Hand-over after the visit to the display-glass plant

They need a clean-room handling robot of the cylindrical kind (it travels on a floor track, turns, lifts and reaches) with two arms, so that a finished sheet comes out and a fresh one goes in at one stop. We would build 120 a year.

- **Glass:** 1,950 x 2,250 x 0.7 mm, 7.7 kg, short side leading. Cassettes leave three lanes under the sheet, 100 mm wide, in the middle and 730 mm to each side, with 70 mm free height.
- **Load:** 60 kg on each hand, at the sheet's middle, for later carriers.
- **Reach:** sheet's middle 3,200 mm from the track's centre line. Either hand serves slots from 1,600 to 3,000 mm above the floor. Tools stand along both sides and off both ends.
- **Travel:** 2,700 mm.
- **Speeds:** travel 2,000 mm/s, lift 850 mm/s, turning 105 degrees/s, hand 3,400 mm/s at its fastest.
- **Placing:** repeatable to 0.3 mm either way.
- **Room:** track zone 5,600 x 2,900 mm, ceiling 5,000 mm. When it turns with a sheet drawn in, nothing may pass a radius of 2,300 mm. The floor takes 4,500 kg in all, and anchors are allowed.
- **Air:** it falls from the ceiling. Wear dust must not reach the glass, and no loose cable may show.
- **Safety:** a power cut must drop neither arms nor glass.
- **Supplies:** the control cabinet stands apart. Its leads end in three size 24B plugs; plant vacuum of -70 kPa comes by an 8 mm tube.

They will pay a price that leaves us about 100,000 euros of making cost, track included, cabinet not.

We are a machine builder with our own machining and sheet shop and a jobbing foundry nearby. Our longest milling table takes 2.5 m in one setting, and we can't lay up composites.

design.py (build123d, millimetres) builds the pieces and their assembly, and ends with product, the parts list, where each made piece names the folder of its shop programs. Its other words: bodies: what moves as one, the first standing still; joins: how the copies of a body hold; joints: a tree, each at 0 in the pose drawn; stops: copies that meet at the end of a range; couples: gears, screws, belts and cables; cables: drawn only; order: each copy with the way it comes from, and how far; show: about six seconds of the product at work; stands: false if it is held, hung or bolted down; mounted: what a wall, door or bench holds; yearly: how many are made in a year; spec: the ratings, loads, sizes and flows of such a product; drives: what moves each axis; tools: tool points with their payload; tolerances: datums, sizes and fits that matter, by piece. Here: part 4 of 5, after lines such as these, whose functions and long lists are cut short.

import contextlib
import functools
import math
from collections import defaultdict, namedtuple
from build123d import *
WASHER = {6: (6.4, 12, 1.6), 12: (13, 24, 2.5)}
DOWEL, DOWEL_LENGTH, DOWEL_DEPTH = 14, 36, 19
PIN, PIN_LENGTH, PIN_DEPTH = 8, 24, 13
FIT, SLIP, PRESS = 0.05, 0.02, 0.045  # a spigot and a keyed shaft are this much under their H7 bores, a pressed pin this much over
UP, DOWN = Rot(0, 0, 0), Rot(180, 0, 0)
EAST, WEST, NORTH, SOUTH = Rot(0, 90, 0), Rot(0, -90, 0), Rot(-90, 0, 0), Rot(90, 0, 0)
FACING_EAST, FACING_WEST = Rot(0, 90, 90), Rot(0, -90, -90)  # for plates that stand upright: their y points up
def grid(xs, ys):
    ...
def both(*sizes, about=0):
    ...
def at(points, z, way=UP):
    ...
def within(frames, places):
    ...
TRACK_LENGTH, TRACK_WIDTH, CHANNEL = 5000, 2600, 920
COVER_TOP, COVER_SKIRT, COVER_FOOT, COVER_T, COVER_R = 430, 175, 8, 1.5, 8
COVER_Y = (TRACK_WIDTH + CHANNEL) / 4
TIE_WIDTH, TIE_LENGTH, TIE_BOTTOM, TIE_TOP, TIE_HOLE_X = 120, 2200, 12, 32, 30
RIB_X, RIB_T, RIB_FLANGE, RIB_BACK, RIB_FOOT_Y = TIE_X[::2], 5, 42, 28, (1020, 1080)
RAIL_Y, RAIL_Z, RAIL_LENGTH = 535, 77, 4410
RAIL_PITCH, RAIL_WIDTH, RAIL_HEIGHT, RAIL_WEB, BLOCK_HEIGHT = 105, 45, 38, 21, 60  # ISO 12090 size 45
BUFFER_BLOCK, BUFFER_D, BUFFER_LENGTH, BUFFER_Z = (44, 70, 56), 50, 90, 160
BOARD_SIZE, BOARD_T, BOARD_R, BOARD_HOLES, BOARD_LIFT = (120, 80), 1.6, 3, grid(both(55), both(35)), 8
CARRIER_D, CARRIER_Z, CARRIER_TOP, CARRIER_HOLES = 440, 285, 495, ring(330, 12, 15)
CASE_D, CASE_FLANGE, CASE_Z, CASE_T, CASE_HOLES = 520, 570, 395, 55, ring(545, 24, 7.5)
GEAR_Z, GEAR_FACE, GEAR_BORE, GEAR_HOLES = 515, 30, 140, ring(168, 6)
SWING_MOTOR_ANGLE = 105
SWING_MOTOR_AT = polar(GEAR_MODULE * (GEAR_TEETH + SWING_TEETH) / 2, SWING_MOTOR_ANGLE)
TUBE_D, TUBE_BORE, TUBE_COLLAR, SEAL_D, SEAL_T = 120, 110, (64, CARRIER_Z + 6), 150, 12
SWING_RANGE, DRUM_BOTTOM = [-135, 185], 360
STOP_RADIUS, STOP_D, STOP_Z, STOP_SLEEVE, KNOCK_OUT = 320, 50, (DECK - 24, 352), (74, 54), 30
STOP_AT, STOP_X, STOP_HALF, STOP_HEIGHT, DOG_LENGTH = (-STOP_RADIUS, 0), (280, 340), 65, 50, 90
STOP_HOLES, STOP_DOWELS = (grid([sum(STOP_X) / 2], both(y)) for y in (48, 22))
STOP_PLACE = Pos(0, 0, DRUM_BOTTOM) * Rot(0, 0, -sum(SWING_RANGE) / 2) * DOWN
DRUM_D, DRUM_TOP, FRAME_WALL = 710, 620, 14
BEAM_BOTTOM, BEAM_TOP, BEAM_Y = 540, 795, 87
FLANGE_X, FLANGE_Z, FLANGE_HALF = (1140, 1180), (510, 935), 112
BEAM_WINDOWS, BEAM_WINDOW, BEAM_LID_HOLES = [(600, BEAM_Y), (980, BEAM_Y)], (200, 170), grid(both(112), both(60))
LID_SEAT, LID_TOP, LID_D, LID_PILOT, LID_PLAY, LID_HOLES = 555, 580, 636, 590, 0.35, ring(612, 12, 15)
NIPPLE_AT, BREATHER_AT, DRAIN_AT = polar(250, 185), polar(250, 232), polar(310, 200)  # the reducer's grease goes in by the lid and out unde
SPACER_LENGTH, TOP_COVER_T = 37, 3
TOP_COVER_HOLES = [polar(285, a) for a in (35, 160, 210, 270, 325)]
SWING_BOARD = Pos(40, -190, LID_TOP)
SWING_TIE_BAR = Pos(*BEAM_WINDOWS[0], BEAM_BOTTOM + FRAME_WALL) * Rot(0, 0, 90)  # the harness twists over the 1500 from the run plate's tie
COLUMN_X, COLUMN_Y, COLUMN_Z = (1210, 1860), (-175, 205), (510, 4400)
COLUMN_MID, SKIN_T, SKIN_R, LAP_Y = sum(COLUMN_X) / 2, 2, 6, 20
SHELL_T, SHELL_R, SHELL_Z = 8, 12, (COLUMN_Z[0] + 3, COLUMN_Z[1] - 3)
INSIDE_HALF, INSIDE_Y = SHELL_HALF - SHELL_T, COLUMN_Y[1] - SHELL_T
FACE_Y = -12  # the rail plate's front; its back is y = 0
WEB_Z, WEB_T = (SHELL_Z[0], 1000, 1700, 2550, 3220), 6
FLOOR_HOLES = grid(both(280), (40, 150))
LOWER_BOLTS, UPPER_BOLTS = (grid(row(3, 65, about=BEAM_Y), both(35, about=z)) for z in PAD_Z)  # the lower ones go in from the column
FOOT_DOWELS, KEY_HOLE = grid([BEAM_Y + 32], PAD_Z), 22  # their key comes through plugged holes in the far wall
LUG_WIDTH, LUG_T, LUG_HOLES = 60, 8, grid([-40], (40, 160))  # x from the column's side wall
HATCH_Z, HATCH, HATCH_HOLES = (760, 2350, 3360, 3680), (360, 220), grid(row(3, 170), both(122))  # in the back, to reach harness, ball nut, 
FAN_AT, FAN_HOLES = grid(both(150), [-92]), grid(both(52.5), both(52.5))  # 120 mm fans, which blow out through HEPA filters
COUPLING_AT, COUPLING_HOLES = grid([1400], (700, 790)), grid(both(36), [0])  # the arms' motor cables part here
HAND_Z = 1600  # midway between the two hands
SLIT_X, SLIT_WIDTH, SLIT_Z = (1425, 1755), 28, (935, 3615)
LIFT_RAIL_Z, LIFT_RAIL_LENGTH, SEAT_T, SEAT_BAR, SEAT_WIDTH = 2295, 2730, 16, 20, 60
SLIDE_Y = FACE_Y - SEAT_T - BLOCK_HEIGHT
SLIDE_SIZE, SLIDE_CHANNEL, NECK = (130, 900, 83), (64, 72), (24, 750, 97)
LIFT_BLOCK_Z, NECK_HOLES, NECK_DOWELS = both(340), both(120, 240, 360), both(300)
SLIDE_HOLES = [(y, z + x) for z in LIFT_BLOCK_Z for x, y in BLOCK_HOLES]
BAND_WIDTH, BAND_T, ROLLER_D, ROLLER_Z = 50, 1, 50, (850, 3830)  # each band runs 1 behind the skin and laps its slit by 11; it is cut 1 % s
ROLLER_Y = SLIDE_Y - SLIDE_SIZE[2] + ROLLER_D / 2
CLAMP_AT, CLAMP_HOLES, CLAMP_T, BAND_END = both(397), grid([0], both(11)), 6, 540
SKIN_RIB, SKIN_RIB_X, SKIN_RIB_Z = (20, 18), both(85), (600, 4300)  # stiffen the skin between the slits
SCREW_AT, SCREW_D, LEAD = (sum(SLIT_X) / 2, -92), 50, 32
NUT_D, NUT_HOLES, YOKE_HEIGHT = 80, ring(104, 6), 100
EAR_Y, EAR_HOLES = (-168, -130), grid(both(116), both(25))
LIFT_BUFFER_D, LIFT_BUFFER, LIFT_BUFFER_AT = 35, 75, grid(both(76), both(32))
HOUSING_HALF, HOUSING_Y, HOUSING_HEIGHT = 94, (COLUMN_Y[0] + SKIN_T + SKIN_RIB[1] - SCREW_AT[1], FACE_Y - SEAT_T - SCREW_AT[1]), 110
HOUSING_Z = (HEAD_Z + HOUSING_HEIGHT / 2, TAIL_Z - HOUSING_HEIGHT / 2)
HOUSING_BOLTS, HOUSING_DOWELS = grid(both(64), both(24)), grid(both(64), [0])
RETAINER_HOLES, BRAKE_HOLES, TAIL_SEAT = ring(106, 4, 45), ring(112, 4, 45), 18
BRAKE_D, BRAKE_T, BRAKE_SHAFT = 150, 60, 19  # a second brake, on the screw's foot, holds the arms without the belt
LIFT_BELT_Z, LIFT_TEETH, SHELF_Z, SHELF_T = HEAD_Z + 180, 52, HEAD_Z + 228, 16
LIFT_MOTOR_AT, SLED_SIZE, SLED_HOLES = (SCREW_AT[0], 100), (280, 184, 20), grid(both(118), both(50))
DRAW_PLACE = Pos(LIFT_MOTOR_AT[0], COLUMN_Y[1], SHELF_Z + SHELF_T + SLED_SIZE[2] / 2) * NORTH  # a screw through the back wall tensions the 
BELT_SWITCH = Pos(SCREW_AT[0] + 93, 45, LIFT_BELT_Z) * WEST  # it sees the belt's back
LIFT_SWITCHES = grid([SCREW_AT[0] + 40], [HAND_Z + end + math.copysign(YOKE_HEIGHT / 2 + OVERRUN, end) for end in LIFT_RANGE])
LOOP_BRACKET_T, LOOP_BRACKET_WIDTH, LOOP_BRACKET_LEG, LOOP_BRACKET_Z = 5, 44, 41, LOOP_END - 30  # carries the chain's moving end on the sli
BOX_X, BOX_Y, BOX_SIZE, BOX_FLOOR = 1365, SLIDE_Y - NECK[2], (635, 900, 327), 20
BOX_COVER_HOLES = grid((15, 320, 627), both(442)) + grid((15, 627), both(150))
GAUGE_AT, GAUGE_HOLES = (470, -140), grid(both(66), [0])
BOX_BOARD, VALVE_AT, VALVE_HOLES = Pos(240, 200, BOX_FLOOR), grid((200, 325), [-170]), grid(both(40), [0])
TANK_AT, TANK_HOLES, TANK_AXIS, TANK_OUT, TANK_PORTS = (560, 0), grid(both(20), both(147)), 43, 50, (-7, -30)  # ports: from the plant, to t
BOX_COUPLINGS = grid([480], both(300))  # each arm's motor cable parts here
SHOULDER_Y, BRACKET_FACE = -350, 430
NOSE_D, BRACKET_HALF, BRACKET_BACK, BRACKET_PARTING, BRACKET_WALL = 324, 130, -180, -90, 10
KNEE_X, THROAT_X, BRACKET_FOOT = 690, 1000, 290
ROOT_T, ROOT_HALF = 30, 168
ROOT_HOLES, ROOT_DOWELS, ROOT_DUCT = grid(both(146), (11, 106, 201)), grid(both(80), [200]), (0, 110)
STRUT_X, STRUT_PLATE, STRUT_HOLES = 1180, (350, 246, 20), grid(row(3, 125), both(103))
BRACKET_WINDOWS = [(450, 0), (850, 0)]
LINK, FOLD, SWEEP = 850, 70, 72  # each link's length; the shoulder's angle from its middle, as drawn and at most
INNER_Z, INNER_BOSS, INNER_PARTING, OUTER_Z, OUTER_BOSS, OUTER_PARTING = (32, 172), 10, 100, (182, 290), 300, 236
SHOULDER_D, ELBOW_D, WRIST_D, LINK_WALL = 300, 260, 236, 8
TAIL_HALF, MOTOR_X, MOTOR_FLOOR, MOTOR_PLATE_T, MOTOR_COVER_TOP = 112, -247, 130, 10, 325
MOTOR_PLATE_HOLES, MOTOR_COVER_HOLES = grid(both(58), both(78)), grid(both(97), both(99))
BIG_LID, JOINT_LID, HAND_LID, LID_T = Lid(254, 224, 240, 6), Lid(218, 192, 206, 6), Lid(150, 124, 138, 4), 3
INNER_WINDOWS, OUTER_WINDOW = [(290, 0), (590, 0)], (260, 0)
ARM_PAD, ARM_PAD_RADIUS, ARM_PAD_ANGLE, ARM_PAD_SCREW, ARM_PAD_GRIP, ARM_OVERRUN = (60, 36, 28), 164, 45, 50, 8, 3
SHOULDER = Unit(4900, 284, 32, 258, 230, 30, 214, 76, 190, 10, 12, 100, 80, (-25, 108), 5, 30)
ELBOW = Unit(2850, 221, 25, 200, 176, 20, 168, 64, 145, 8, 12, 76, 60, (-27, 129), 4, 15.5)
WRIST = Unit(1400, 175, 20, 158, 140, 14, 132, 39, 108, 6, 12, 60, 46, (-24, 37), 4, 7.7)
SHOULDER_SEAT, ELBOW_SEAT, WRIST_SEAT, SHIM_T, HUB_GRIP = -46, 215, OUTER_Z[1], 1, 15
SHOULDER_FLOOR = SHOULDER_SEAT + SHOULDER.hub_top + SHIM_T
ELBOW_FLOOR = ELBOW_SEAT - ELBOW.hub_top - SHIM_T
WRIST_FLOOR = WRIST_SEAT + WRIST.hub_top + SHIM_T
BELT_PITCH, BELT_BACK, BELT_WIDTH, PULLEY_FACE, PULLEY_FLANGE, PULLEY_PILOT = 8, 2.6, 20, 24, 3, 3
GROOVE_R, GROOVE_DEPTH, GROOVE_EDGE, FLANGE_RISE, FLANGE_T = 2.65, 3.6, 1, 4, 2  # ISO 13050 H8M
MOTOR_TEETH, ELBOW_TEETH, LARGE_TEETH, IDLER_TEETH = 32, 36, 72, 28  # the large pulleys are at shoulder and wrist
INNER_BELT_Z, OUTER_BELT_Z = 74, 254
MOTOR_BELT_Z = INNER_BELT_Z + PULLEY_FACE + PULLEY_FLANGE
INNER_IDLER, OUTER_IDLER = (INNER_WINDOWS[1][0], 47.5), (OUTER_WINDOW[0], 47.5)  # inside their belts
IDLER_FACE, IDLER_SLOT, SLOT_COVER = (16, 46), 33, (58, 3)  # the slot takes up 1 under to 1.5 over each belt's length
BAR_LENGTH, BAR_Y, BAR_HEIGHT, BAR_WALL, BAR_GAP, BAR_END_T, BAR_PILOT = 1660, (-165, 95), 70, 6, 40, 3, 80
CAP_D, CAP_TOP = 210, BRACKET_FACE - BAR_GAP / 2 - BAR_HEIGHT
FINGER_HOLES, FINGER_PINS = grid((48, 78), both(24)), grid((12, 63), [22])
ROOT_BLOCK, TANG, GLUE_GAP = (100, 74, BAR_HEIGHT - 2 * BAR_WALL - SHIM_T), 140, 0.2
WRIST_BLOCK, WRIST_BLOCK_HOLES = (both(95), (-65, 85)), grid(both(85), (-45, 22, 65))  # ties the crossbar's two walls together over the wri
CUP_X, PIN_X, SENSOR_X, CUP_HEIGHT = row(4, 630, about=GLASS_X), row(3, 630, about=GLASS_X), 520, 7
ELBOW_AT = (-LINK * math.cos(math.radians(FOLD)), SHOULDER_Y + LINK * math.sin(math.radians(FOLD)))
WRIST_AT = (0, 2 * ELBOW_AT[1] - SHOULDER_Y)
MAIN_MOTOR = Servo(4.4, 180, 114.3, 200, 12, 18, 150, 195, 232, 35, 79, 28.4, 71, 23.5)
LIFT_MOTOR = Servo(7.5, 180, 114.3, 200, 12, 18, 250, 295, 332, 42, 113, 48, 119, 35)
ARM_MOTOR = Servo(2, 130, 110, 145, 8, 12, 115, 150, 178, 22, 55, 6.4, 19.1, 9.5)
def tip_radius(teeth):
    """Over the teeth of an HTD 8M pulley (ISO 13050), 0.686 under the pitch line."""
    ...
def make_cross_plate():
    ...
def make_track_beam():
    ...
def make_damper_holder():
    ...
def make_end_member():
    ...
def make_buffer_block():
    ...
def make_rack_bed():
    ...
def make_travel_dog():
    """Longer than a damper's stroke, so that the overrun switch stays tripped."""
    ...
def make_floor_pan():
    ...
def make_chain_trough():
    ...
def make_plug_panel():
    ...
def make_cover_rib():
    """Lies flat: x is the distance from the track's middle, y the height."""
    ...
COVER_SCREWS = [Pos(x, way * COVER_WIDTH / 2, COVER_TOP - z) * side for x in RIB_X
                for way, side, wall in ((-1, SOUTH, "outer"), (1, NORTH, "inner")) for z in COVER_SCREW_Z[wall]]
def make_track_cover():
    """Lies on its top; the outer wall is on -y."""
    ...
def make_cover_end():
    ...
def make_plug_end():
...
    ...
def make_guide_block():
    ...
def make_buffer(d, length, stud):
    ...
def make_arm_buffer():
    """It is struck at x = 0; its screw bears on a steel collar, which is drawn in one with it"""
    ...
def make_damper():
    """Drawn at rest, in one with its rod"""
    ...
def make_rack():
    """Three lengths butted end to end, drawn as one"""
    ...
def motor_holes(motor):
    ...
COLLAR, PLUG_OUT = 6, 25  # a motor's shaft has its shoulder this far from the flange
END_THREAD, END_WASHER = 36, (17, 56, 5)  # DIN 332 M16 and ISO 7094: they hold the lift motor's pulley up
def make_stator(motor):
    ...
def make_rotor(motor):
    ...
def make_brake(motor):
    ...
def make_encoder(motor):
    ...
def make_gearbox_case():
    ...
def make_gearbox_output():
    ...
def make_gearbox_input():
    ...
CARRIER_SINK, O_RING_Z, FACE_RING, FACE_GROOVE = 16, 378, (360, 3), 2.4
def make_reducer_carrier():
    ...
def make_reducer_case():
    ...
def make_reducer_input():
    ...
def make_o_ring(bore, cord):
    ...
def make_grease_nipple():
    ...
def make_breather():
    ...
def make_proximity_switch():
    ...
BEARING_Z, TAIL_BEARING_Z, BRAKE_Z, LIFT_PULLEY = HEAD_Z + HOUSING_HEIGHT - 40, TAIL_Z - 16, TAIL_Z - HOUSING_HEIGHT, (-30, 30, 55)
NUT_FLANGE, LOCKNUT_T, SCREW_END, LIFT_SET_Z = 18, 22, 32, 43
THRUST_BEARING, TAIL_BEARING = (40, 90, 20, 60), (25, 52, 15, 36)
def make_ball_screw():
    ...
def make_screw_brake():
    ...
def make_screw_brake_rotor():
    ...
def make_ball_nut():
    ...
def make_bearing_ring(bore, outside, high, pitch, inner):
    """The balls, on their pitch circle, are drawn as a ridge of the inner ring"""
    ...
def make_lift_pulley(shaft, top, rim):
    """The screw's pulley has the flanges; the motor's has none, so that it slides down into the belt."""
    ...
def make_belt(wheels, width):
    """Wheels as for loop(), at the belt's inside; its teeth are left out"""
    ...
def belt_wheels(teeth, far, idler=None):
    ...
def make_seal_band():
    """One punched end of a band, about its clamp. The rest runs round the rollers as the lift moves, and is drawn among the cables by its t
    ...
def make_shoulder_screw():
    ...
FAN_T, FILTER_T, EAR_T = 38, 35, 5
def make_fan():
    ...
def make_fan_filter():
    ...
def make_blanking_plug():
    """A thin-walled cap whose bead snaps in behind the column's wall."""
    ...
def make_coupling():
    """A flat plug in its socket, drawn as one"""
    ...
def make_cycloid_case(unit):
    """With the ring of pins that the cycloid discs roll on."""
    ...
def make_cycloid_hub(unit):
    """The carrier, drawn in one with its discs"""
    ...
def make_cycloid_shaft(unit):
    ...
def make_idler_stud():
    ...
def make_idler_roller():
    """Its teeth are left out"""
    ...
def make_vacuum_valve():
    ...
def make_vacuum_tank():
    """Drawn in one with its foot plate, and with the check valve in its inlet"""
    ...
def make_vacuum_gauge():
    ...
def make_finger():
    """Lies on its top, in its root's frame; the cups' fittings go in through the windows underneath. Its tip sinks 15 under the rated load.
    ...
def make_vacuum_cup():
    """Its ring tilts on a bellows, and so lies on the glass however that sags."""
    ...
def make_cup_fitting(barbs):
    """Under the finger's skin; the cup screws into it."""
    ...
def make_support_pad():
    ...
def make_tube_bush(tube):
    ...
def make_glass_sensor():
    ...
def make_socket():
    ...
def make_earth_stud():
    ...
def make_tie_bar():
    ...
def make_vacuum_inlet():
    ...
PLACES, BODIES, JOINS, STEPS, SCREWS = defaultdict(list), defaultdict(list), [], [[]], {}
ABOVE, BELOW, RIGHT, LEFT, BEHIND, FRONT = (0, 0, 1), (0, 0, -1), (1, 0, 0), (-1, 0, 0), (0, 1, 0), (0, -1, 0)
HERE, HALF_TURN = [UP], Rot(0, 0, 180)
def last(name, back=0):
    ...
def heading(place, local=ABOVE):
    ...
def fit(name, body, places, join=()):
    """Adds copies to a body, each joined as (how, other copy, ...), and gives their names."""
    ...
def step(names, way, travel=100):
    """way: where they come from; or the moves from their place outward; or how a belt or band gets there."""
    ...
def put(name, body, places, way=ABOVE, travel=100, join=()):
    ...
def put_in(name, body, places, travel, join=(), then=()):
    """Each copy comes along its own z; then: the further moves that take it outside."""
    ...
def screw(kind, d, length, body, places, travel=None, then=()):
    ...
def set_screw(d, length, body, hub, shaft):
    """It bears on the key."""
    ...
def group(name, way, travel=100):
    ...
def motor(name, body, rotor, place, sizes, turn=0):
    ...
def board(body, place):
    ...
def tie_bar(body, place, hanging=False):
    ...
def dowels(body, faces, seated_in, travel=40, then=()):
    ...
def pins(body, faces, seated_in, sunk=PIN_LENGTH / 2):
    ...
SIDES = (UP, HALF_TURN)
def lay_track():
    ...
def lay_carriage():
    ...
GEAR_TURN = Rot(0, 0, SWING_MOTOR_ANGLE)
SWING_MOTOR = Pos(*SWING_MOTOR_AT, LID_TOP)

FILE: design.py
def lay_swing():
    body = "swing"
    with group("swing frame", ABOVE, 400):
        put("Swing frame", body, HERE)
        with group("swing reducer", ABOVE, 520):
            step(fit("Reducer carrier", "carriage", HERE) + fit("Reducer case", body, HERE) + fit("Reducer input", "centre gear", [GEAR_TURN]), ABOVE)
            put("O-ring", body, [Pos(0, 0, O_RING_Z)], BELOW, 120)
        screw("Cap", 12, 80, body, at(CASE_HOLES, CASE_Z + CASE_T), 430)
        put("Stop block", body, [STOP_PLACE], BELOW)
        screw("Cap", 16, 80, body, within([STOP_PLACE], at(STOP_HOLES, STOP_HEIGHT)))
        dowels(body, within([STOP_PLACE], at(STOP_DOWELS, 0)), "Swing frame-1", 80)
        put("Swing dog", body, [STOP_PLACE * Pos(STOP_RADIUS, 0, STOP_HEIGHT)], BELOW)
        put("Drain plug", body, at([DRAIN_AT], DRUM_BOTTOM, DOWN), BELOW)
    screw("Cap", 16, 220, "carriage", at(CARRIER_HOLES, CARRIER_TOP - CARRIER_SINK), 550)
    put("Centre gear", "centre gear", [GEAR_TURN * Pos(0, 0, GEAR_Z)], travel=300)
    screw("Cap", 8, 35, "centre gear", within([GEAR_TURN], at(GEAR_HOLES, GEAR_Z + GEAR_FACE - 9)), 150)
    put("Gear lid", body, HERE, travel=300)
    screw("Cap", 8, 40, body, at(LID_HOLES, LID_TOP), 300)
    put("Grease nipple", body, at([NIPPLE_AT], LID_TOP))
    put("Breather", body, at([BREATHER_AT], LID_TOP))
    put("Lip seal", body, [Pos(0, 0, LID_TOP - SEAL_T)], join=("press", "Gear lid-1"))
    with group("swing motor", ABOVE, 320):
        step(motor("Main motor", body, "swing rotor", SWING_MOTOR, MAIN_MOTOR, SWING_MOTOR_ANGLE), ABOVE)
        hub = SWING_MOTOR * GEAR_TURN * Pos(0, 0, -COLLAR)
        put("Swing pinion", "swing rotor", [hub * Pos(0, 0, -SWING_FACE - SWING_HUB)], BELOW)
        set_screw(6, 6, "swing rotor", hub * Pos(0, 0, -9), MAIN_MOTOR.shaft)
    screw("Cap", 12, 40, body, within([SWING_MOTOR], at(motor_holes(MAIN_MOTOR), MAIN_MOTOR.flange_t)), 260)
    board(body, SWING_BOARD)
    put("Spacer M6", body, at(TOP_COVER_HOLES, LID_TOP), travel=250)
    with group("drum cover", ABOVE, 250):
        put("Drum cover", body, [Pos(0, 0, DRUM_TOP - TOP_COVER_T)])
        hood = Pos(*SWING_MOTOR_AT, DRUM_TOP)
        put("Swing motor cover", body, [hood])
        screw("Cap", 5, 12, body, within([hood], at(MOTOR_HOOD_SCREWS, -TOP_COVER_T, DOWN)))
    screw("Button", 6, 10, body, at(TOP_COVER_HOLES, DRUM_TOP))


SLED = Pos(*LIFT_MOTOR_AT, SHELF_Z + SHELF_T)
LIFT_MOTOR_PLACE = SLED * Pos(0, 0, SLED_SIZE[2]) * HALF_TURN
UPRIGHT = SOUTH * Rot(0, 0, 90)  # x upward, z toward the forks
LIFT_RAILS = [Pos(x, FACE_Y - SEAT_T, LIFT_RAIL_Z) * UPRIGHT for x in SLIT_X]
COLUMN_COUPLINGS = [Pos(x, 0, z) * NORTH * Rot(0, 0, 90) for x, z in COUPLING_AT]
SLIDE_BARS = [Pos(x, SLIDE_Y, HAND_Z) * SOUTH * side for x, side in zip(SLIT_X, SIDES)]
AXLES = [Pos(x, 0, z) * side for x, side in zip(SLIT_X, (UP, Rot(0, 180, 0))) for z in ROLLER_Z]
ROLLERS = [f"band roller {k + 1}" for k in range(len(AXLES))]


def lay_column():
    body, shell, plate = "swing", "Column shell-1", "Rail plate-1"
    with group("column", RIGHT):
        put("Column shell", body, [SHELL_PLACE])
        put("Column web", body, [Pos(COLUMN_MID, 0, z) for z in WEB_Z], FRONT, 250, ("weld", shell))
        put("Motor shelf", body, [Pos(COLUMN_MID, 0, SHELF_Z)], FRONT, 250, ("weld", shell))
        put("Switch lug", body, [Pos(BELT_SWITCH.position) * FACING_WEST], FRONT, 250, ("weld", "Motor shelf-1"))
        put("Cap lug", body, [Pos(COLUMN_MID, 0, SHELL_Z[1] - LUG_T / 2) * side * Pos(INSIDE_HALF, 0, 0) for side in (UP, Rot(0, 180, 0))], FRONT, 250, ("weld", shell))
        put("Rail plate", body, [SOUTH], FRONT, join=("weld", shell, "Motor shelf-1"))
        put("Foot pad", body, [Pos(FLANGE_X[1], BEAM_Y, 0) * FACING_WEST], LEFT, join=("weld", shell))
        for x in both(LIFT_RAIL_LENGTH / 4):
            put("Rail seat", body, [rail * Pos(x, 0, -SEAT_T) for rail in LIFT_RAILS], FRONT, join=("weld", plate))
        put("Housing pad", body, on_wall(grid([SCREW_AT[0]], HOUSING_Z), FACE_Y), FRONT, join=("weld", plate))
        put("Roller post", body, [axle * Pos(AXLE_LENGTH / 2, 0, 0) for axle in AXLES], FRONT, join=("weld", plate))
        dowels(body, [Pos(FLANGE_X[1], y, z) * WEST for y, z in FOOT_DOWELS], "Foot pad-1")
    screw("Cap", 16, 65, body, [Pos(FLANGE_X[0], y, z) * WEST for y, z in UPPER_BOLTS], 170, [[0, 0, 300]])
    for level in sorted({z for _, z in LOWER_BOLTS}):
        screw("Cap", 16, 65, body, [Pos(COLUMN_MID - INSIDE_HALF, y, z) * EAST for y, z in LOWER_BOLTS if z == level], 300, [[0, 0, HATCH_Z[0] - level], [0, 300, 0]])
    put_in("Blanking plug", body, KEY_HOLES, 20, ("snap", shell))
    put("Motor coupling", body, COLUMN_COUPLINGS, BEHIND, 250)
    screw("Cap", 4, 12, body, within(COLUMN_COUPLINGS, at(COUPLING_HOLES, EAR_T)), 250)
    tie_bar(body, SWING_TIE_BAR)
    lids = at(BEAM_WINDOWS, BEAM_TOP)
    put("Beam lid", body, lids)
    screw("Button", 5, 10, body, within(lids, at(BEAM_LID_HOLES, 2)))

    put("Lift rail", body, LIFT_RAILS, FRONT, 200)
    screw("Cap", 12, 35, body, within(LIFT_RAILS, at(rail_holes(LIFT_RAIL_LENGTH), RAIL_WEB)), 200)
    for z in LIFT_BLOCK_Z:
        off_the_end = LIFT_RAIL_Z + LIFT_RAIL_LENGTH / 2 + 75 - HAND_Z - z
        put("Guide block", "lift", [Pos(x, FACE_Y - SEAT_T, HAND_Z + z) * UPRIGHT for x in SLIT_X], [[0, 0, off_the_end], [0, -200, 0]])
    for axle, roller in zip(AXLES, ROLLERS):
        put("Band roller", roller, [axle * Pos(0, ROLLER_Y, 0) * EAST], FRONT)
        put_in("Shoulder screw", body, [axle * Pos(AXLE_LENGTH / 2, ROLLER_Y, 0) * WEST], 90)
    put("Slide bar", "lift", SLIDE_BARS, FRONT, 150)
    screw("Cap", 12, 65, "lift", within(SLIDE_BARS, at(SLIDE_HOLES, SLIDE_GRIP)), 120)
    chain_end = SLIDE_BARS[0] * LOOP_BRACKET
    put("Chain bracket", "lift", [chain_end], LEFT, 200)
    screw("Cap", 5, 16, "lift", within([chain_end], within(LOOP_BRACKET_SCREWS, [Pos(0, 0, LOOP_BRACKET_T)])))
    ends = within(SLIDE_BARS, [side * Pos(0, CLAMP_AT[1], SLIDE_SIZE[2]) for side in SIDES])
    put("Seal band", "lift", ends, FRONT)
    clamps = [end * Pos(0, 0, BAND_T) for end in ends]
    put("Band clamp", "lift", clamps, FRONT)
    screw("Button", 5, 16, "lift", within(clamps, at(CLAMP_HOLES, CLAMP_T)))
    put_in("Proximity switch", body, on_wall(LIFT_SWITCHES, FACE_Y), 200)
    put_in("Belt switch", body, [BELT_SWITCH], 60, then=[[0, 300, 0]])

    axis, yoke = Pos(*SCREW_AT, 0), Pos(*SCREW_AT, HAND_Z - YOKE_HEIGHT / 2 + FIT / 2)
    (head, tail), top = at([SCREW_AT], HOUSING_Z[0]) + at([SCREW_AT], HOUSING_Z[1]), HOUSING_HEIGHT / 2
    for k, housing in enumerate((head, tail)):
        put("Dowel", body, within([housing], on_wall(HOUSING_DOWELS, FACE_Y - SCREW_AT[1])), FRONT, 200, ("press", f"Housing pad-{k + 1}"))
    with group("lift screw", FRONT, 200):
        step(fit("Ball screw", "lift screw", [axis]) + fit("Ball nut", "lift", [yoke]), ABOVE)
        put("Nut yoke", "lift", [axis * Pos(0, 0, HAND_Z)], travel=2000)
        screw("Cap", 10, 40, "lift", within([yoke], at(NUT_HOLES, -NUT_FLANGE, DOWN)))
        put("Head housing", body, [head], travel=260)
        for k in range(2):
            race = [axis * Pos(0, 0, BEARING_Z + 20 * k)]
            step(fit("Thrust inner ring", "lift screw", race) + fit("Thrust outer ring", body, race), ABOVE, 180)
        put("Bearing retainer", body, [head * Pos(0, 0, top)], travel=140)
        screw("Cap", 6, 20, body, within([head], at(RETAINER_HOLES, top + 8)))
        put("Bearing locknut", "lift screw", [head * Pos(0, 0, top)], travel=140)
        put("Screw pulley", "lift screw", [axis * Pos(0, 0, LIFT_BELT_Z)])
        set_screw(8, 16, "lift screw", axis * Pos(0, 0, LIFT_BELT_Z + LIFT_SET_Z), SCREW_END)
        race = [axis * Pos(0, 0, TAIL_BEARING_Z)]
        step(fit("Tail inner ring", "lift screw", race, ("press", "Ball screw-1")) + fit("Tail outer ring", body, race), BELOW, 180)
        put("Tail housing", body, [tail], BELOW, 180)
        brake = [axis * Pos(0, 0, BRAKE_Z)]
        step(fit("Screw brake", body, brake) + fit("Screw brake rotor", "lift screw", brake), BELOW)
        screw("Cap", 8, 70, body, within(brake, at(BRAKE_HOLES, -BRAKE_T, DOWN)))
        put_in("Lift buffer", body, within([head], at(LIFT_BUFFER_AT, -top, DOWN)) + within([tail], at(LIFT_BUFFER_AT, top)), 30)
    screw("Cap", 12, 140, body, within([head, tail], on_wall(HOUSING_BOLTS, HOUSING_Y[0])), 200)
    screw("Cap", 12, 50, "lift", within([axis * Pos(0, 0, HAND_Z)], on_wall(EAR_HOLES, EAR_Y[1] - SCREW_AT[1] - EAR_GRIP)), 80)
    with group("lift motor", ABOVE, 1000):
        step(motor("Lift motor", body, "lift rotor", LIFT_MOTOR_PLACE, LIFT_MOTOR, 180), ABOVE)
        put("Motor sled", body, [SLED], BELOW, 130)
        screw("Cap", 12, 35, body, within([LIFT_MOTOR_PLACE], at(motor_holes(LIFT_MOTOR), LIFT_MOTOR.flange_t)), 350)
        pulley = Pos(*LIFT_MOTOR_AT, LIFT_BELT_Z)
        put("Lift motor pulley", "lift rotor", [pulley], BELOW, 130)
        end = pulley * Pos(0, 0, LIFT_PULLEY[0]) * DOWN
        put("End washer", "lift rotor", [end], BELOW)
        screw("Cap", 16, 35, "lift rotor", [end * Pos(0, 0, END_WASHER[2])])
        set_screw(8, 16, "lift rotor", pulley * Pos(0, 0, LIFT_SET_Z), LIFT_MOTOR.shaft)
    put("Lift belt", body, [Pos(0, 0, LIFT_BELT_Z)], "wound")
    screw("Cap", 10, 30, body, [DRAW_PLACE])
    put("Washer M12", body, within([SLED], at(SLED_HOLES, SLED_SIZE[2])), travel=920)
    screw("Cap", 12, 40, body, within([SLED], at(SLED_HOLES, SLED_SIZE[2] + WASHER[12][2])), 920)

    floor = Pos(COLUMN_MID, 0, COLUMN_Z[0])
    with group("column floor", BELOW, 60):
        put("Column floor", body, [floor])
        fans = within([floor], at(FAN_AT, 0))
        put("Fan", body, [fan * Pos(0, 0, 3) for fan in fans])
        put("Fan filter", body, [fan * DOWN for fan in fans], BELOW)
        screw("Cap", 4, 50, body, within(fans, at(FAN_HOLES, -EAR_T, DOWN)))
        put("Nut M4", body, within(fans, at(FAN_HOLES, 3 + FAN_T)), travel=20)
    screw("Button", 6, 10, body, within([floor], at(FLOOR_HOLES, 0, DOWN)))
    with group("column skin", FRONT, 250):
        put("Column skin", body, [SKIN_PLACE])
        put("Skin rib", body, on_wall([(SCREW_AT[0] + x, 0) for x in SKIN_RIB_X], COLUMN_Y[0] + SKIN_T), BEHIND, 250)
        screw("Button", 5, 10, body, RIB_SCREWS)
    screw("Button", 5, 30, body, HOUSING_SCREWS)
    screw("Button", 5, 10, body, SKIN_SCREWS)
    hatches = [Pos(COLUMN_MID, COLUMN_Y[1], z) * NORTH for z in HATCH_Z]
    put("Column hatch", body, hatches, BEHIND)
    screw("Button", 5, 10, body, within(hatches, at(HATCH_HOLES, SKIN_T)))
    put("Column cap", body, [Pos(0, 0, SHELL_Z[1])])
    screw("Button", 6, 10, body, at(CAP_HOLES, COLUMN_Z[1]))


# The upper arm is the lower one upside down; s is the side of the hands' middle plane that it lies on
Arm = namedtuple("Arm", "name n s bracket inner outer wrist bar")
ARMS = [Arm(name, n, s, bracket, Pos(0, SHOULDER_Y, z) * Rot(0, 0, 180 - FOLD) * flip, Pos(*ELBOW_AT, z) * Rot(0, 0, FOLD) * flip, Pos(*WRIST_AT, z) * flip,
            Pos(*WRIST_AT, HAND_Z + s * (BAR_GAP + BAR_HEIGHT) / 2 - BAR_HEIGHT / 2))
        for name, n, s, bracket, flip in zip(("lower", "upper"), (1, 2), (-1, 1), BRACKETS, (UP, DOWN)) for z in [HAND_Z + s * BRACKET_FACE]]
ARM_MOTOR_PLACE = Pos(MOTOR_X, 0, MOTOR_FLOOR + MOTOR_PLATE_T)
TUBES = {"Shoulder tube": SHOULDER_TUBE, "Elbow tube": ELBOW_TUBE, "Wrist tube": WRIST_TUBE}


def lid(name, sizes, body, place, tube=None, turn=0, length=10):
    """place: on the lid's seat, z outward."""
    if tube:
        with group(f"{tube} {len(PLACES[tube]) + 1}", heading(place), 320):
            put(name, body, [place])
            put(tube, body, [place * DOWN * Rot(0, 0, turn)], heading(place, BELOW), join=("weld", last(name)))
            put(tube.replace("tube", "bush"), body, [place * DOWN * Pos(0, 0, TUBES[tube].length)], heading(place, BELOW), 30, ("press", last(tube)))
    else:
        put(name, body, [place], heading(place), 20)
    screw("Button", 4, length, body, within([place], at(lid_holes(sizes), LID_T)))


def reducer(name, sizes, parts, way, sunk=PIN_LENGTH / 2):
    """parts: the place and the body of case, hub and shaft. The hub gets its pin on the bench, from a press that is screwed to the hub's own threads and so spares the bearings."""
    case, hub, shaft = (fit(f"{name} reducer {part}", body, [place])[0] for part, (place, body) in zip(("case", "hub", "shaft"), parts))
    place, body = parts[1]
    with group(f"{hub} with pin", way):
        step([hub, case, shaft], way)
        pins(body, within([place], at(hub_pin(sizes), sizes.hub_top)), hub, sunk)


def idler(name, link, frame, place, aside):
    """place: on the wall's inside. It comes in by the hand hole, which lies so far aside."""
    across, out = heading(frame, FRONT), heading(place)
    step(fit("Idler stud", link, [place]) + fit("Idler roller", name, [place]), [[v * 2 for v in out], [v * aside for v in across], [v * 150 for v in out]])
    put_in("Slot cover", link, [place * Pos(0, 0, -LINK_WALL) * DOWN], 20)
    screw("Button", 10, 25, link, [place * Pos(0, 0, -LINK_WALL - SLOT_COVER[1]) * DOWN])


def pulleys(belt, *wheels):
    """The belt goes on before the loose flanges. wheels: name, reducer, body, and the place in the belt's middle, with z away from the shaft's end."""
    for name, _, body, place in wheels:
        put(f"{name} pulley", body, [place * DOWN], heading(place), 130)
    put(*belt, "wound")
    for name, unit, body, place in wheels:
        put(f"{name} flange", body, [place * Pos(0, 0, PULLEY_FACE / 2)], heading(place), 130)
        screw("Cap", unit.pulley_screw, 35, body, within([place], at(shaft_holes(unit), PULLEY_FACE / 2 + FLANGE_T)), 130)


def lay_finger(body, finger, name, way):
    with group(name, way, 140):
        put("Finger root", body, [finger])
        put("Finger", body, [finger], way, TANG + 10, ("glue", last("Finger root")))
        shell, cups = last("Finger"), within([finger], at(grid(CUP_X, [0]), 0))
        put("Cup tee", body, cups[:-1], heading(finger), 50)
        put("Cup elbow", body, cups[-1:], heading(finger), 50)
        put_in("Vacuum cup", body, [cup * DOWN for cup in cups], 30)
        for piece, spots, how in (("Support pad", grid(PIN_X, [18]), "snap"), ("Glass sensor", [(SENSOR_X, 18)], "glue")):
            put_in(piece, body, within([finger], at(spots, 0, DOWN)), 30, (how, shell))
    put("Root shim", body, [finger * Pos(0, 0, ROOT_BLOCK[2])], way, 140)
    screw("Button", 8, 20, body, within([finger], FINGER_SCREWS))
    pins(body, within([finger], at(FINGER_PINS, 0, DOWN)), last("Finger root"), PIN_LENGTH - BAR_WALL)

def lay_arm(arm):
    inner, outer, hand, rotor, shoulder, elbow, wrist = (f"{arm.name} {part}" for part in ("inner link", "outer link", "hand", "rotor", "shoulder shaft", "elbow shaft", "wrist shaft"))
    up, down = heading(arm.inner), heading(arm.inner, BELOW)
    knee, cuff = arm.inner * Pos(LINK, 0, 0), arm.outer * Pos(LINK, 0, 0)

    put("Bracket", "lift", [arm.bracket])
    case, hub = arm.bracket * Pos(0, 0, SHOULDER_SEAT), arm.inner * Pos(0, 0, SHOULDER_SEAT)
    reducer("Shoulder", SHOULDER, [(case, "lift"), (hub, inner), (hub, shoulder)], up)
    screw("Cap", 10, 55, "lift", within([case], at(flange_holes(SHOULDER), SHOULDER.flange_t)), 120)
    put("Shoulder shim", inner, [hub * Pos(0, 0, SHOULDER.hub_top)], up)
    pads = within([arm.inner], within(ARM_PADS, [DOWN]))
    with group(f"{arm.name} link with buffers", up):
        put("Inner link", inner, [arm.inner], up)
        put_in("Arm buffer", inner, pads, 40)
        screw("Cap", 5, 16, inner, within(pads, [Pos(ARM_PAD_SCREW, 0, ARM_PAD_GRIP)]), 40)
    screw("Cap", 10, 35, inner, within([arm.inner], at(hub_holes(SHOULDER), SHOULDER_FLOOR + HUB_GRIP)), 170)
    put("Shoulder pulley", shoulder, [arm.inner * Pos(0, 0, INNER_BELT_Z) * DOWN], up, 130)
    idler(f"{arm.name} inner idler", inner, arm.inner, arm.inner * Pos(*INNER_IDLER, INNER_Z[0] + LINK_WALL), INNER_IDLER[1])
    case, hub = arm.outer * Pos(0, 0, ELBOW_SEAT) * DOWN, knee * Pos(0, 0, ELBOW_SEAT) * DOWN
    put("Elbow shim", inner, [hub * Pos(0, 0, ELBOW.hub_top)], up)

    with group(f"{arm.name} outer link", up, 130):
        put("Outer link", outer, [arm.outer])
        reducer("Elbow", ELBOW, [(case, outer), (hub, inner), (hub, elbow)], down)
        screw("Cap", 8, 40, outer, within([case], at(flange_holes(ELBOW), ELBOW.flange_t)), 120)
        cup, palm = cuff * Pos(0, 0, WRIST_SEAT), arm.wrist * Pos(0, 0, WRIST_SEAT)
        reducer("Wrist", WRIST, [(cup, outer), (palm, hand), (cup, wrist)], up, WRIST_PIN)
        screw("Cap", 6, 35, outer, within([cup], at(flange_holes(WRIST), WRIST.flange_t)), 60)
        idler(f"{arm.name} outer idler", outer, arm.outer, arm.outer * Pos(*OUTER_IDLER, OUTER_Z[1] - LINK_WALL) * DOWN, OUTER_IDLER[1])
        pulleys(("Outer belt", outer, [arm.outer * Pos(0, 0, OUTER_BELT_Z)]),
                ("Elbow", ELBOW, elbow, knee * Pos(0, 0, OUTER_BELT_Z)), ("Wrist", WRIST, wrist, cuff * Pos(0, 0, OUTER_BELT_Z) * DOWN))
    screw("Cap", 8, 35, inner, within([knee], at(hub_holes(ELBOW), ELBOW_FLOOR - HUB_GRIP, DOWN)), 170)
    pulleys(("Inner belt", inner, [arm.inner * Pos(0, 0, INNER_BELT_Z)]), ("Elbow", ELBOW, elbow, knee * Pos(0, 0, INNER_BELT_Z) * DOWN))
    second = arm.inner * Pos(0, 0, MOTOR_BELT_Z)
    put("Shoulder pulley", shoulder, [second * DOWN], up, 130)
    screw("Cap", SHOULDER.pulley_screw, 65, shoulder, within([second], at(shaft_holes(SHOULDER), PULLEY_FACE / 2 + SPIGOT_T)), 130)

    place = arm.inner * ARM_MOTOR_PLACE
    with group(f"{arm.name} arm motor", up, 120):
        step(motor("Arm motor", inner, rotor, place, ARM_MOTOR), up)
        put("Motor plate", inner, [place * Pos(0, 0, -MOTOR_PLATE_T)], down)
        screw("Cap", 8, 20, inner, within([place], at(motor_holes(ARM_MOTOR), ARM_MOTOR.flange_t)), 200)
        wheel = arm.inner * Pos(MOTOR_X, 0, MOTOR_BELT_Z)
        put("Motor pulley", rotor, [wheel], down)
        end = wheel * Pos(0, 0, -PULLEY_FACE / 2) * DOWN
        put("Motor flange", rotor, [end], down)
        screw("Cap", 4, 12, rotor, within([end], at(MOTOR_FLANGE_HOLES, FLANGE_T)))
        set_screw(6, 10, rotor, wheel * Pos(0, 0, MOTOR_SET_Z), ARM_MOTOR.shaft)
    put("Motor belt", inner, [arm.inner * Pos(0, 0, MOTOR_BELT_Z)], "wound")
    put("Washer M6", inner, within([place], at(MOTOR_PLATE_HOLES, 0)), up, 200)
    screw("Cap", 6, 25, inner, within([place], at(MOTOR_PLATE_HOLES, WASHER[6][2])), 220)
    cover = arm.inner * Pos(MOTOR_X, 0, INNER_Z[1])
    put("Arm motor cover", inner, [cover], up, 170)
    screw("Cap", 5, 16, inner, within([cover], at(MOTOR_COVER_HOLES, COVER_FLANGE_T)))

    lid("Joint lid", JOINT_LID, "lift", arm.bracket * Pos(0, 0, BRACKET_BACK) * DOWN, "Shoulder tube")
    lid("Joint lid", JOINT_LID, inner, knee * Pos(0, 0, INNER_BOSS + LID_T) * DOWN, "Elbow tube", 180)
    lid("Joint lid", JOINT_LID, outer, cuff * Pos(0, 0, OUTER_Z[0] + LID_T) * DOWN, "Wrist tube", 180)
    lid("Joint lid", JOINT_LID, outer, arm.outer * Pos(0, 0, OUTER_BOSS - LID_T))
    lid("Shoulder lid", BIG_LID, inner, arm.inner * Pos(0, 0, INNER_Z[1] - LID_T))
    for body, places in (("lift", within([arm.bracket], at(BRACKET_WINDOWS, BRACKET_BACK, DOWN))), (inner, within([arm.inner], at(INNER_WINDOWS, INNER_Z[1] - LID_T))),
                         (outer, within([arm.outer], at([OUTER_WINDOW], OUTER_Z[0] + LID_T, DOWN)))):
        for place in places:
            lid("Hand hole lid", HAND_LID, body, place)

    put("Wrist shim", hand, [palm * Pos(0, 0, WRIST.hub_top)], up)
    put("Wrist cap", hand, [arm.wrist * Pos(0, 0, WRIST_FLOOR)], up)
    bar = f"{arm.name.capitalize()} crossbar"
    with group(f"{arm.name} hand", up):
        put(bar, hand, [arm.bar])
        wall = Pos(*WRIST_AT, HAND_Z + arm.s * (BRACKET_FACE - CAP_TOP - BAR_WALL)) * (Rot(0, 180, 0) if arm.s > 0 else UP)
        put("Wrist block", hand, [wall], RIGHT, BAR_LENGTH / 2 + 100)
        put("Wrist block shim", hand, [wall * Pos(0, 0, ROOT_BLOCK[2])], RIGHT, BAR_LENGTH / 2 + 100)
        screw("Button", 8, 20, hand, within([wall], at(WRIST_BLOCK_HOLES, BAR_HEIGHT - BAR_WALL)))
        for x, way in ((-BAR_LENGTH / 2, LEFT), (BAR_LENGTH / 2 - BAR_END_T, RIGHT)):
            put("Crossbar end", hand, [arm.bar * Pos(x, 0, 0) * FACING_EAST], way, join=("weld", last(bar)))
        for k, finger in enumerate(FINGER_PLACES):
            lay_finger(hand, arm.bar * finger, f"{arm.name} finger {k + 1}", FRONT)
    screw("Cap", 6, 80, hand, within([wall], at(hub_holes(WRIST), ROOT_BLOCK[2] - WRIST_SINK)), 110)
    lid("Hand hole lid", HAND_LID, hand, arm.wrist * Pos(0, 0, CAP_TOP + BAR_HEIGHT), length=8)


GAUGE = BOX_PLACE * Pos(*GAUGE_AT, BOX_SIZE[2] + 3)
VALVES = within([BOX_PLACE], at(VALVE_AT, BOX_FLOOR))


def lay_lift():
    body = "lift"
    put("Lift carriage", body, [BOX_PLACE], FRONT)
    screw("Cap", 12, 40, body, within([BOX_PLACE], at(BOX_BOLTS, BOX_FLOOR)), 360)
    dowels(body, within([BOX_PLACE], at(BOX_DOWELS, 0)), "Slide bar-1", 360)
    board(body, BOX_PLACE * BOX_BOARD)
    put("Vacuum valve", body, VALVES, FRONT, 330)
    screw("Cap", 4, 12, body, within(VALVES, at(VALVE_HOLES, EAR_T)), 330)
    tank = BOX_PLACE * Pos(*TANK_AT, BOX_FLOOR)
    put("Vacuum tank", body, [tank], FRONT, 330)
    screw("Cap", 4, 12, body, within([tank], at(TANK_HOLES, EAR_T)), 330)
    couplings = within([BOX_PLACE], at(BOX_COUPLINGS, BOX_FLOOR))
    put("Motor coupling", body, couplings, FRONT, 330)
    screw("Cap", 4, 12, body, within(couplings, at(COUPLING_HOLES, EAR_T)), 330)
    for arm in ARMS:
        with group(f"{arm.name} arm", LEFT):
            lay_arm(arm)
        screw("Cap", 16, 50, body, within([arm.bracket], on_root(ROOT_HOLES, BOX_X - ROOT_T)), 100, [[0, 0, 450 * arm.s]])
    dowels(body, [face * DOWN for face in within(BRACKETS, on_root(ROOT_DOWELS))], "Lift carriage-1", 60, [[0, -150, 0]])
    plates = [bracket * Pos(STRUT_X, 0, BRACKET_FOOT) for bracket in BRACKETS]
    with group("strut", FRONT, 320):
        put("Strut tube", body, [Pos(STRUT_X, SHOULDER_Y, HAND_Z)])
        for plate in plates:
            put("Strut plate", body, [plate * Pos(0, 0, STRUT_PLATE[2]) * DOWN], heading(plate, BELOW), join=("weld", "Strut tube-1"))
    put("Strut shim", body, plates, FRONT, 320)
    bolts = within(plates, at(STRUT_HOLES, STRUT_PLATE[2]))
    for side in (-1, 1):
        screw("Cap", 12, 40, body, [bolt for bolt in bolts if side * (bolt.position.Y - SHOULDER_Y) > 0], 50, [[-160, 0, 0], [0, 700 * side, 0]])
    with group("carriage cover", FRONT):
        put("Carriage cover", body, [BOX_PLACE * Pos(0, 0, BOX_SIZE[2])])
        put("Vacuum gauge", body, [GAUGE], FRONT)
        screw("Button", 4, 12, body, within([GAUGE], at(GAUGE_HOLES, EAR_T)))
        put_in("Nut M4", body, within([GAUGE], at(GAUGE_HOLES, -3, DOWN)), 20)
    screw("Button", 5, 10, body, within([BOX_PLACE], at(BOX_COVER_HOLES, BOX_SIZE[2] + 3)))


def lay_covers():
    body = "track"
    for k, side in enumerate(SIDES):
        ribs = [side * Pos(x - RIB_BACK, 0, 0) * FACING_EAST for x in RIB_X]
        put("Cover rib", body, ribs, heading(side, BEHIND), 900)
        screw("Cap", 8, 16, body, within([side], at(grid(RIB_X, RIB_FOOT_Y), TIE_TOP + RIB_T)), 25, [[40 * heading(side, RIGHT)[0], 0, 0], [0, 0, 420]])
        cover = side * Pos(0, COVER_Y, COVER_TOP) * DOWN
        with group(f"cover {k + 1}", ABOVE, COVER_TOP + 10):
            put("Track cover", body, [cover])
            for x, facing, way in ((-TRACK_LENGTH / 2, FACING_EAST, LEFT), (TRACK_LENGTH / 2, FACING_WEST, RIGHT)):
                name = "Plug end" if k == 0 and x > 0 else "Cover end"
                put(name, body, [side * Pos(x, COVER_Y, 0) * facing], heading(side, way), join=("weld", last("Track cover")))
        screw("Button", 5, 10, body, within([cover], COVER_SCREWS))


for lay in (lay_track, lay_carriage, lay_swing, lay_column, lay_lift, lay_covers):
    lay()


def copies(name, piece):
    return [place * piece for place in PLACES[name]]


if __name__ == "__main__":
    assembly = Compound(children=[
        *copies("Cross plate", make_cross_plate()),  # Cross plate
        *copies("Levelling foot", make_levelling_foot()),  # Levelling foot
        *copies("Track beam", make_track_beam()),  # Track beam
        *copies("Travel rail", make_rail(RAIL_LENGTH)),  # Travel rail
        *copies("Guide block", make_guide_block()),  # Guide block
        *copies("End member", make_end_member()),  # End member
        *copies("Buffer block", make_buffer_block()),  # Buffer block
        *copies("Travel buffer", make_buffer(BUFFER_D, BUFFER_LENGTH, 10)),  # Travel buffer
        *copies("Damper holder", make_damper_holder()),  # Damper holder
        *copies("Damper", make_damper()),  # Damper
        *copies("Rack bed", make_rack_bed()),  # Rack bed
        *copies("Travel dog", make_travel_dog()),  # Travel dog
        *copies("Rack", make_rack()),  # Rack
        *copies("Spacer M6", make_spacer(6, SPACER_LENGTH)),  # Spacer M6
        *copies("Floor pan", make_floor_pan()),  # Floor pan
        *copies("Chain trough", make_chain_trough()),  # Chain trough
        *copies("Plug panel", make_plug_panel()),  # Plug panel
        *copies("Socket", make_socket()),  # Socket
        *copies("Vacuum inlet", make_vacuum_inlet()),  # Vacuum inlet
        *copies("Earth stud", make_earth_stud()),  # Earth stud
        *copies("Nut M6", make_nut(6)),  # Nut M6
        *copies("Run plate", make_run_plate()),  # Run plate
        *copies("Jack block", make_jack_block()),  # Jack block
        *copies("Gearbox case", make_gearbox_case()),  # Gearbox case
        *copies("Gearbox output", make_gearbox_output()),  # Gearbox output
        *copies("Gearbox input", make_gearbox_input()),  # Gearbox input
        *copies("Travel pinion", make_travel_pinion()),  # Travel pinion
        *copies("Main motor stator", make_stator(MAIN_MOTOR)),  # Main motor stator
        *copies("Main motor rotor", make_rotor(MAIN_MOTOR)),  # Main motor rotor
        *copies("Main motor brake", make_brake(MAIN_MOTOR)),  # Main motor brake
        *copies("Main motor encoder", make_encoder(MAIN_MOTOR)),  # Main motor encoder
        *copies("Proximity switch", make_proximity_switch()),  # Proximity switch
        *copies("Chain arm", make_chain_arm()),  # Chain arm
        *copies("Board spacer", make_spacer(3, BOARD_LIFT)),  # Board spacer
        *copies("Junction board", make_junction_board()),  # Junction board
        *copies("Tie bar", make_tie_bar()),  # Tie bar
        *copies("Carriage hood", make_carriage_hood()),  # Carriage hood
        *copies("Travel hood", make_travel_hood()),  # Travel hood
        *copies("Dowel", make_dowel(DOWEL, DOWEL_LENGTH)),  # Dowel
        *copies("Locating pin", make_dowel(PIN, PIN_LENGTH)),  # Locating pin
        *copies("Pedestal", make_pedestal()),  # Pedestal
        *copies("Stop block", make_stop_block()),  # Stop block
        *copies("Swing dog", make_spacer(10, DOG_LENGTH)),  # Swing dog
        *copies("Drain plug", make_set_screw(16, 16)),  # Drain plug
        *copies("Swing tube", make_swing_tube()),  # Swing tube
        *copies("Face O-ring", make_o_ring(*FACE_RING)),  # Face O-ring
        *copies("Swing frame", make_swing_frame()),  # Swing frame
        *copies("Reducer carrier", make_reducer_carrier()),  # Reducer carrier
        *copies("Reducer case", make_reducer_case()),  # Reducer case
        *copies("Reducer input", make_reducer_input()),  # Reducer input
        *copies("O-ring", make_o_ring(512, 5)),  # O-ring
        *copies("Stop pin", make_stop_pin()),  # Stop pin
        *copies("Stop sleeve", make_ring(STOP_D + 2 * FIT, *STOP_SLEEVE)),  # Stop sleeve
        *copies("Centre gear", make_centre_gear()),  # Centre gear
        *copies("Gear lid", make_gear_lid()),  # Gear lid
        *copies("Grease nipple", make_grease_nipple()),  # Grease nipple
        *copies("Breather", make_breather()),  # Breather
        *copies("Lip seal", make_ring(TUBE_D, SEAL_D, SEAL_T)),  # Lip seal
        *copies("Swing pinion", make_swing_pinion()),  # Swing pinion
        *copies("Drum cover", make_drum_cover()),  # Drum cover
        *copies("Swing motor cover", make_swing_motor_cover()),  # Swing motor cover
        *copies("Column shell", make_column_shell()),  # Column shell
        *copies("Column web", make_column_web()),  # Column web
        *copies("Motor shelf", make_motor_shelf()),  # Motor shelf
        *copies("Switch lug", make_switch_lug()),  # Switch lug
        *copies("Cap lug", make_cap_lug()),  # Cap lug
        *copies("Rail plate", make_rail_plate()),  # Rail plate
        *copies("Foot pad", make_foot_pad()),  # Foot pad
        *copies("Rail seat", make_rail_seat()),  # Rail seat
        *copies("Housing pad", make_housing_pad()),  # Housing pad
        *copies("Blanking plug", make_blanking_plug()),  # Blanking plug
        *copies("Motor coupling", make_coupling()),  # Motor coupling
        *copies("Roller post", make_roller_post()),  # Roller post
        *copies("Beam lid", make_beam_lid()),  # Beam lid
        *copies("Lift rail", make_rail(LIFT_RAIL_LENGTH)),  # Lift rail
        *copies("Band roller", make_band_roller()),  # Band roller
        *copies("Shoulder screw", make_shoulder_screw()),  # Shoulder screw
        *copies("Slide bar", make_slide_bar()),  # Slide bar
        *copies("Chain bracket", make_chain_bracket()),  # Chain bracket
        *copies("Band clamp", make_band_clamp()),  # Band clamp
        *copies("Seal band", make_seal_band()),  # Seal band
        *copies("Belt switch", make_proximity_switch()),  # Belt switch
        *copies("Ball screw", make_ball_screw()),  # Ball screw
        *copies("Ball nut", make_ball_nut()),  # Ball nut
        *copies("Nut yoke", make_nut_yoke()),  # Nut yoke
        *copies("Head housing", make_head_housing()),  # Head housing
        *copies("Thrust inner ring", make_bearing_ring(*THRUST_BEARING, True)),  # Thrust inner ring
        *copies("Thrust outer ring", make_bearing_ring(*THRUST_BEARING, False)),  # Thrust outer ring
        *copies("Bearing retainer", make_bearing_retainer()),  # Bearing retainer
        *copies("Bearing locknut", make_ring(40, 62, LOCKNUT_T)),  # Bearing locknut
        *copies("Screw pulley", make_lift_pulley(SCREW_END, LIFT_PULLEY[2], FLANGE_RISE)),  # Screw pulley
        *copies("Tail inner ring", make_bearing_ring(*TAIL_BEARING, True)),  # Tail inner ring
        *copies("Tail outer ring", make_bearing_ring(*TAIL_BEARING, False)),  # Tail outer ring
        *copies("Tail housing", make_tail_housing()),  # Tail housing
        *copies("Screw brake", make_screw_brake()),  # Screw brake
        *copies("Screw brake rotor", make_screw_brake_rotor()),  # Screw brake rotor
        *copies("Lift buffer", make_buffer(LIFT_BUFFER_D, LIFT_BUFFER, 8)),  # Lift buffer
        *copies("Lift motor stator", make_stator(LIFT_MOTOR)),  # Lift motor stator
        *copies("Lift motor rotor", make_rotor(LIFT_MOTOR)),  # Lift motor rotor
        *copies("Lift motor brake", make_brake(LIFT_MOTOR)),  # Lift motor brake
        *copies("Lift motor encoder", make_encoder(LIFT_MOTOR)),  # Lift motor encoder
        *copies("Lift motor pulley", make_lift_pulley(LIFT_MOTOR.shaft, LIFT_MOTOR_PLACE.position.Z - COLLAR - LIFT_BELT_Z, 0)),  # Lift motor pulley
        *copies("End washer", make_ring(*END_WASHER)),  # End washer
        *copies("Motor sled", make_motor_sled()),  # Motor sled
        *copies("Lift belt", make_belt([(x, y, tip_radius(LIFT_TEETH)) for x, y in (SCREW_AT, LIFT_MOTOR_AT)], 50)),  # Lift belt
        *copies("Washer M12", make_ring(*WASHER[12])),  # Washer M12
        *copies("Column floor", make_column_floor()),  # Column floor
        *copies("Fan", make_fan()),  # Fan
        *copies("Fan filter", make_fan_filter()),  # Fan filter
        *copies("Nut M4", make_nut(4)),  # Nut M4
        *copies("Column skin", make_column_skin()),  # Column skin
        *copies("Skin rib", make_skin_rib()),  # Skin rib
        *copies("Column hatch", make_column_hatch()),  # Column hatch
        *copies("Column cap", make_column_cap()),  # Column cap
        *copies("Lift carriage", make_lift_carriage()),  # Lift carriage
        *copies("Vacuum valve", make_vacuum_valve()),  # Vacuum valve
        *copies("Vacuum tank", make_vacuum_tank()),  # Vacuum tank
        *copies("Bracket", make_bracket()),  # Bracket
        *copies("Shoulder reducer case", make_cycloid_case(SHOULDER)),  # Shoulder reducer case
        *copies("Shoulder reducer hub", make_cycloid_hub(SHOULDER)),  # Shoulder reducer hub
        *copies("Shoulder reducer shaft", make_cycloid_shaft(SHOULDER)),  # Shoulder reducer shaft
        *copies("Shoulder shim", make_shoulder_shim()),  # Shoulder shim
        *copies("Inner link", make_inner_link()),  # Inner link
        *copies("Arm buffer", make_arm_buffer()),  # Arm buffer
        *copies("Shoulder pulley", make_shoulder_pulley()),  # Shoulder pulley
        *copies("Idler stud", make_idler_stud()),  # Idler stud
        *copies("Idler roller", make_idler_roller()),  # Idler roller
        *copies("Slot cover", make_slot_cover()),  # Slot cover
        *copies("Elbow shim", make_elbow_shim()),  # Elbow shim
        *copies("Outer link", make_outer_link()),  # Outer link
        *copies("Elbow reducer case", make_cycloid_case(ELBOW)),  # Elbow reducer case
        *copies("Elbow reducer hub", make_cycloid_hub(ELBOW)),  # Elbow reducer hub
        *copies("Elbow reducer shaft", make_cycloid_shaft(ELBOW)),  # Elbow reducer shaft
        *copies("Wrist reducer case", make_cycloid_case(WRIST)),  # Wrist reducer case
        *copies("Wrist reducer hub", make_cycloid_hub(WRIST)),  # Wrist reducer hub
        *copies("Wrist reducer shaft", make_cycloid_shaft(WRIST)),  # Wrist reducer shaft
        *copies("Wrist pulley", make_wrist_pulley()),  # Wrist pulley
        *copies("Wrist flange", make_wrist_flange()),  # Wrist flange
        *copies("Outer belt", make_belt(belt_wheels((ELBOW_TEETH, LARGE_TEETH), LINK, OUTER_IDLER), BELT_WIDTH)),  # Outer belt
        *copies("Elbow pulley", make_elbow_pulley()),  # Elbow pulley
        *copies("Elbow flange", make_elbow_flange()),  # Elbow flange
        *copies("Inner belt", make_belt(belt_wheels((LARGE_TEETH, ELBOW_TEETH), LINK, INNER_IDLER), BELT_WIDTH)),  # Inner belt
        *copies("Arm motor stator", make_stator(ARM_MOTOR)),  # Arm motor stator
        *copies("Arm motor rotor", make_rotor(ARM_MOTOR)),  # Arm motor rotor
        *copies("Arm motor brake", make_brake(ARM_MOTOR)),  # Arm motor brake
        *copies("Arm motor encoder", make_encoder(ARM_MOTOR)),  # Arm motor encoder
        *copies("Motor plate", make_motor_plate()),  # Motor plate
        *copies("Motor pulley", make_motor_pulley()),  # Motor pulley
        *copies("Motor flange", make_motor_flange()),  # Motor flange
        *copies("Motor belt", make_belt(belt_wheels((LARGE_TEETH, MOTOR_TEETH), MOTOR_X), BELT_WIDTH)),  # Motor belt
        *copies("Washer M6", make_ring(*WASHER[6])),  # Washer M6
        *copies("Arm motor cover", make_arm_motor_cover()),  # Arm motor cover
        *copies("Shoulder tube", make_shoulder_tube()),  # Shoulder tube
        *copies("Joint lid", make_joint_lid()),  # Joint lid
        *copies("Shoulder bush", make_tube_bush(SHOULDER_TUBE)),  # Shoulder bush
        *copies("Elbow tube", make_elbow_tube()),  # Elbow tube
        *copies("Elbow bush", make_tube_bush(ELBOW_TUBE)),  # Elbow bush
        *copies("Wrist tube", make_wrist_tube()),  # Wrist tube
        *copies("Wrist bush", make_tube_bush(WRIST_TUBE)),  # Wrist bush
        *copies("Shoulder lid", make_shoulder_lid()),  # Shoulder lid
        *copies("Hand hole lid", make_hand_hole_lid()),  # Hand hole lid
        *copies("Wrist shim", make_wrist_shim()),  # Wrist shim
        *copies("Wrist cap", make_wrist_cap()),  # Wrist cap
        *copies("Lower crossbar", make_lower_crossbar()),  # Lower crossbar
        *copies("Wrist block", make_wrist_block()),  # Wrist block
        *copies("Wrist block shim", make_wrist_block_shim()),  # Wrist block shim
        *copies("Crossbar end", make_crossbar_end()),  # Crossbar end
        *copies("Finger", make_finger()),  # Finger
        *copies("Finger root", make_finger_root()),  # Finger root
        *copies("Cup tee", make_cup_fitting(2)),  # Cup tee
        *copies("Cup elbow", make_cup_fitting(1)),  # Cup elbow
        *copies("Vacuum cup", make_vacuum_cup()),  # Vacuum cup
        *copies("Support pad", make_support_pad()),  # Support pad
        *copies("Glass sensor", make_glass_sensor()),  # Glass sensor
        *copies("Root shim", make_root_shim()),  # Root shim
        *copies("Upper crossbar", make_upper_crossbar()),  # Upper crossbar
        *copies("Strut tube", make_strut_tube()),  # Strut tube
        *copies("Strut plate", make_strut_plate()),  # Strut plate
        *copies("Strut shim", make_strut_shim()),  # Strut shim
        *copies("Carriage cover", make_carriage_cover()),  # Carriage cover
        *copies("Vacuum gauge", make_vacuum_gauge()),  # Vacuum gauge
        *copies("Cover rib", make_cover_rib()),  # Cover rib
        *copies("Track cover", make_track_cover()),  # Track cover
        *copies("Cover end", make_cover_end()),  # Cover end
        *copies("Plug end", make_plug_end()),  # Plug end
        *copies("Button screw M4x8", make_button_screw(4, 8)),  # Button screw M4x8
        *copies("Button screw M4x10", make_button_screw(4, 10)),  # Button screw M4x10
        *copies("Button screw M4x12", make_button_screw(4, 12)),  # Button screw M4x12
        *copies("Button screw M5x10", make_button_screw(5, 10)),  # Button screw M5x10
        *copies("Button screw M5x16", make_button_screw(5, 16)),  # Button screw M5x16
        *copies("Button screw M5x30", make_button_screw(5, 30)),  # Button screw M5x30
        *copies("Button screw M6x10", make_button_screw(6, 10)),  # Button screw M6x10
        *copies("Button screw M8x20", make_button_screw(8, 20)),  # Button screw M8x20
        *copies("Button screw M10x25", make_button_screw(10, 25)),  # Button screw M10x25
        *copies("Cap screw M3x6", make_cap_screw(3, 6)),  # Cap screw M3x6
        *copies("Cap screw M4x12", make_cap_screw(4, 12)),  # Cap screw M4x12
        *copies("Cap screw M4x35", make_cap_screw(4, 35)),  # Cap screw M4x35
        *copies("Cap screw M4x50", make_cap_screw(4, 50)),  # Cap screw M4x50
        *copies("Cap screw M5x12", make_cap_screw(5, 12)),  # Cap screw M5x12
        *copies("Cap screw M5x16", make_cap_screw(5, 16)),  # Cap screw M5x16
        *copies("Cap screw M5x65", make_cap_screw(5, 65)),  # Cap screw M5x65
        *copies("Cap screw M6x20", make_cap_screw(6, 20)),  # Cap screw M6x20

        *copies("Cap screw M6x25", make_cap_screw(6, 25)),  # Cap screw M6x25
        *copies("Cap screw M6x35", make_cap_screw(6, 35)),  # Cap screw M6x35
        *copies("Cap screw M6x80", make_cap_screw(6, 80)),  # Cap screw M6x80
        *copies("Cap screw M8x16", make_cap_screw(8, 16)),  # Cap screw M8x16
        *copies("Cap screw M8x20", make_cap_screw(8, 20)),  # Cap screw M8x20
        *copies("Cap screw M8x25", make_cap_screw(8, 25)),  # Cap screw M8x25
        *copies("Cap screw M8x35", make_cap_screw(8, 35)),  # Cap screw M8x35
        *copies("Cap screw M8x40", make_cap_screw(8, 40)),  # Cap screw M8x40
        *copies("Cap screw M8x70", make_cap_screw(8, 70)),  # Cap screw M8x70
        *copies("Cap screw M10x30", make_cap_screw(10, 30)),  # Cap screw M10x30
        *copies("Cap screw M10x35", make_cap_screw(10, 35)),  # Cap screw M10x35
        *copies("Cap screw M10x40", make_cap_screw(10, 40)),  # Cap screw M10x40
        *copies("Cap screw M10x45", make_cap_screw(10, 45)),  # Cap screw M10x45
        *copies("Cap screw M10x55", make_cap_screw(10, 55)),  # Cap screw M10x55
        *copies("Cap screw M10x60", make_cap_screw(10, 60)),  # Cap screw M10x60
        *copies("Cap screw M12x35", make_cap_screw(12, 35)),  # Cap screw M12x35
        *copies("Cap screw M12x40", make_cap_screw(12, 40)),  # Cap screw M12x40
        *copies("Cap screw M12x45", make_cap_screw(12, 45)),  # Cap screw M12x45
        *copies("Cap screw M12x50", make_cap_screw(12, 50)),  # Cap screw M12x50
        *copies("Cap screw M12x55", make_cap_screw(12, 55)),  # Cap screw M12x55
        *copies("Cap screw M12x65", make_cap_screw(12, 65)),  # Cap screw M12x65
        *copies("Cap screw M12x80", make_cap_screw(12, 80)),  # Cap screw M12x80
        *copies("Cap screw M12x120", make_cap_screw(12, 120)),  # Cap screw M12x120
        *copies("Cap screw M12x140", make_cap_screw(12, 140)),  # Cap screw M12x140
        *copies("Cap screw M16x35", make_cap_screw(16, 35)),  # Cap screw M16x35
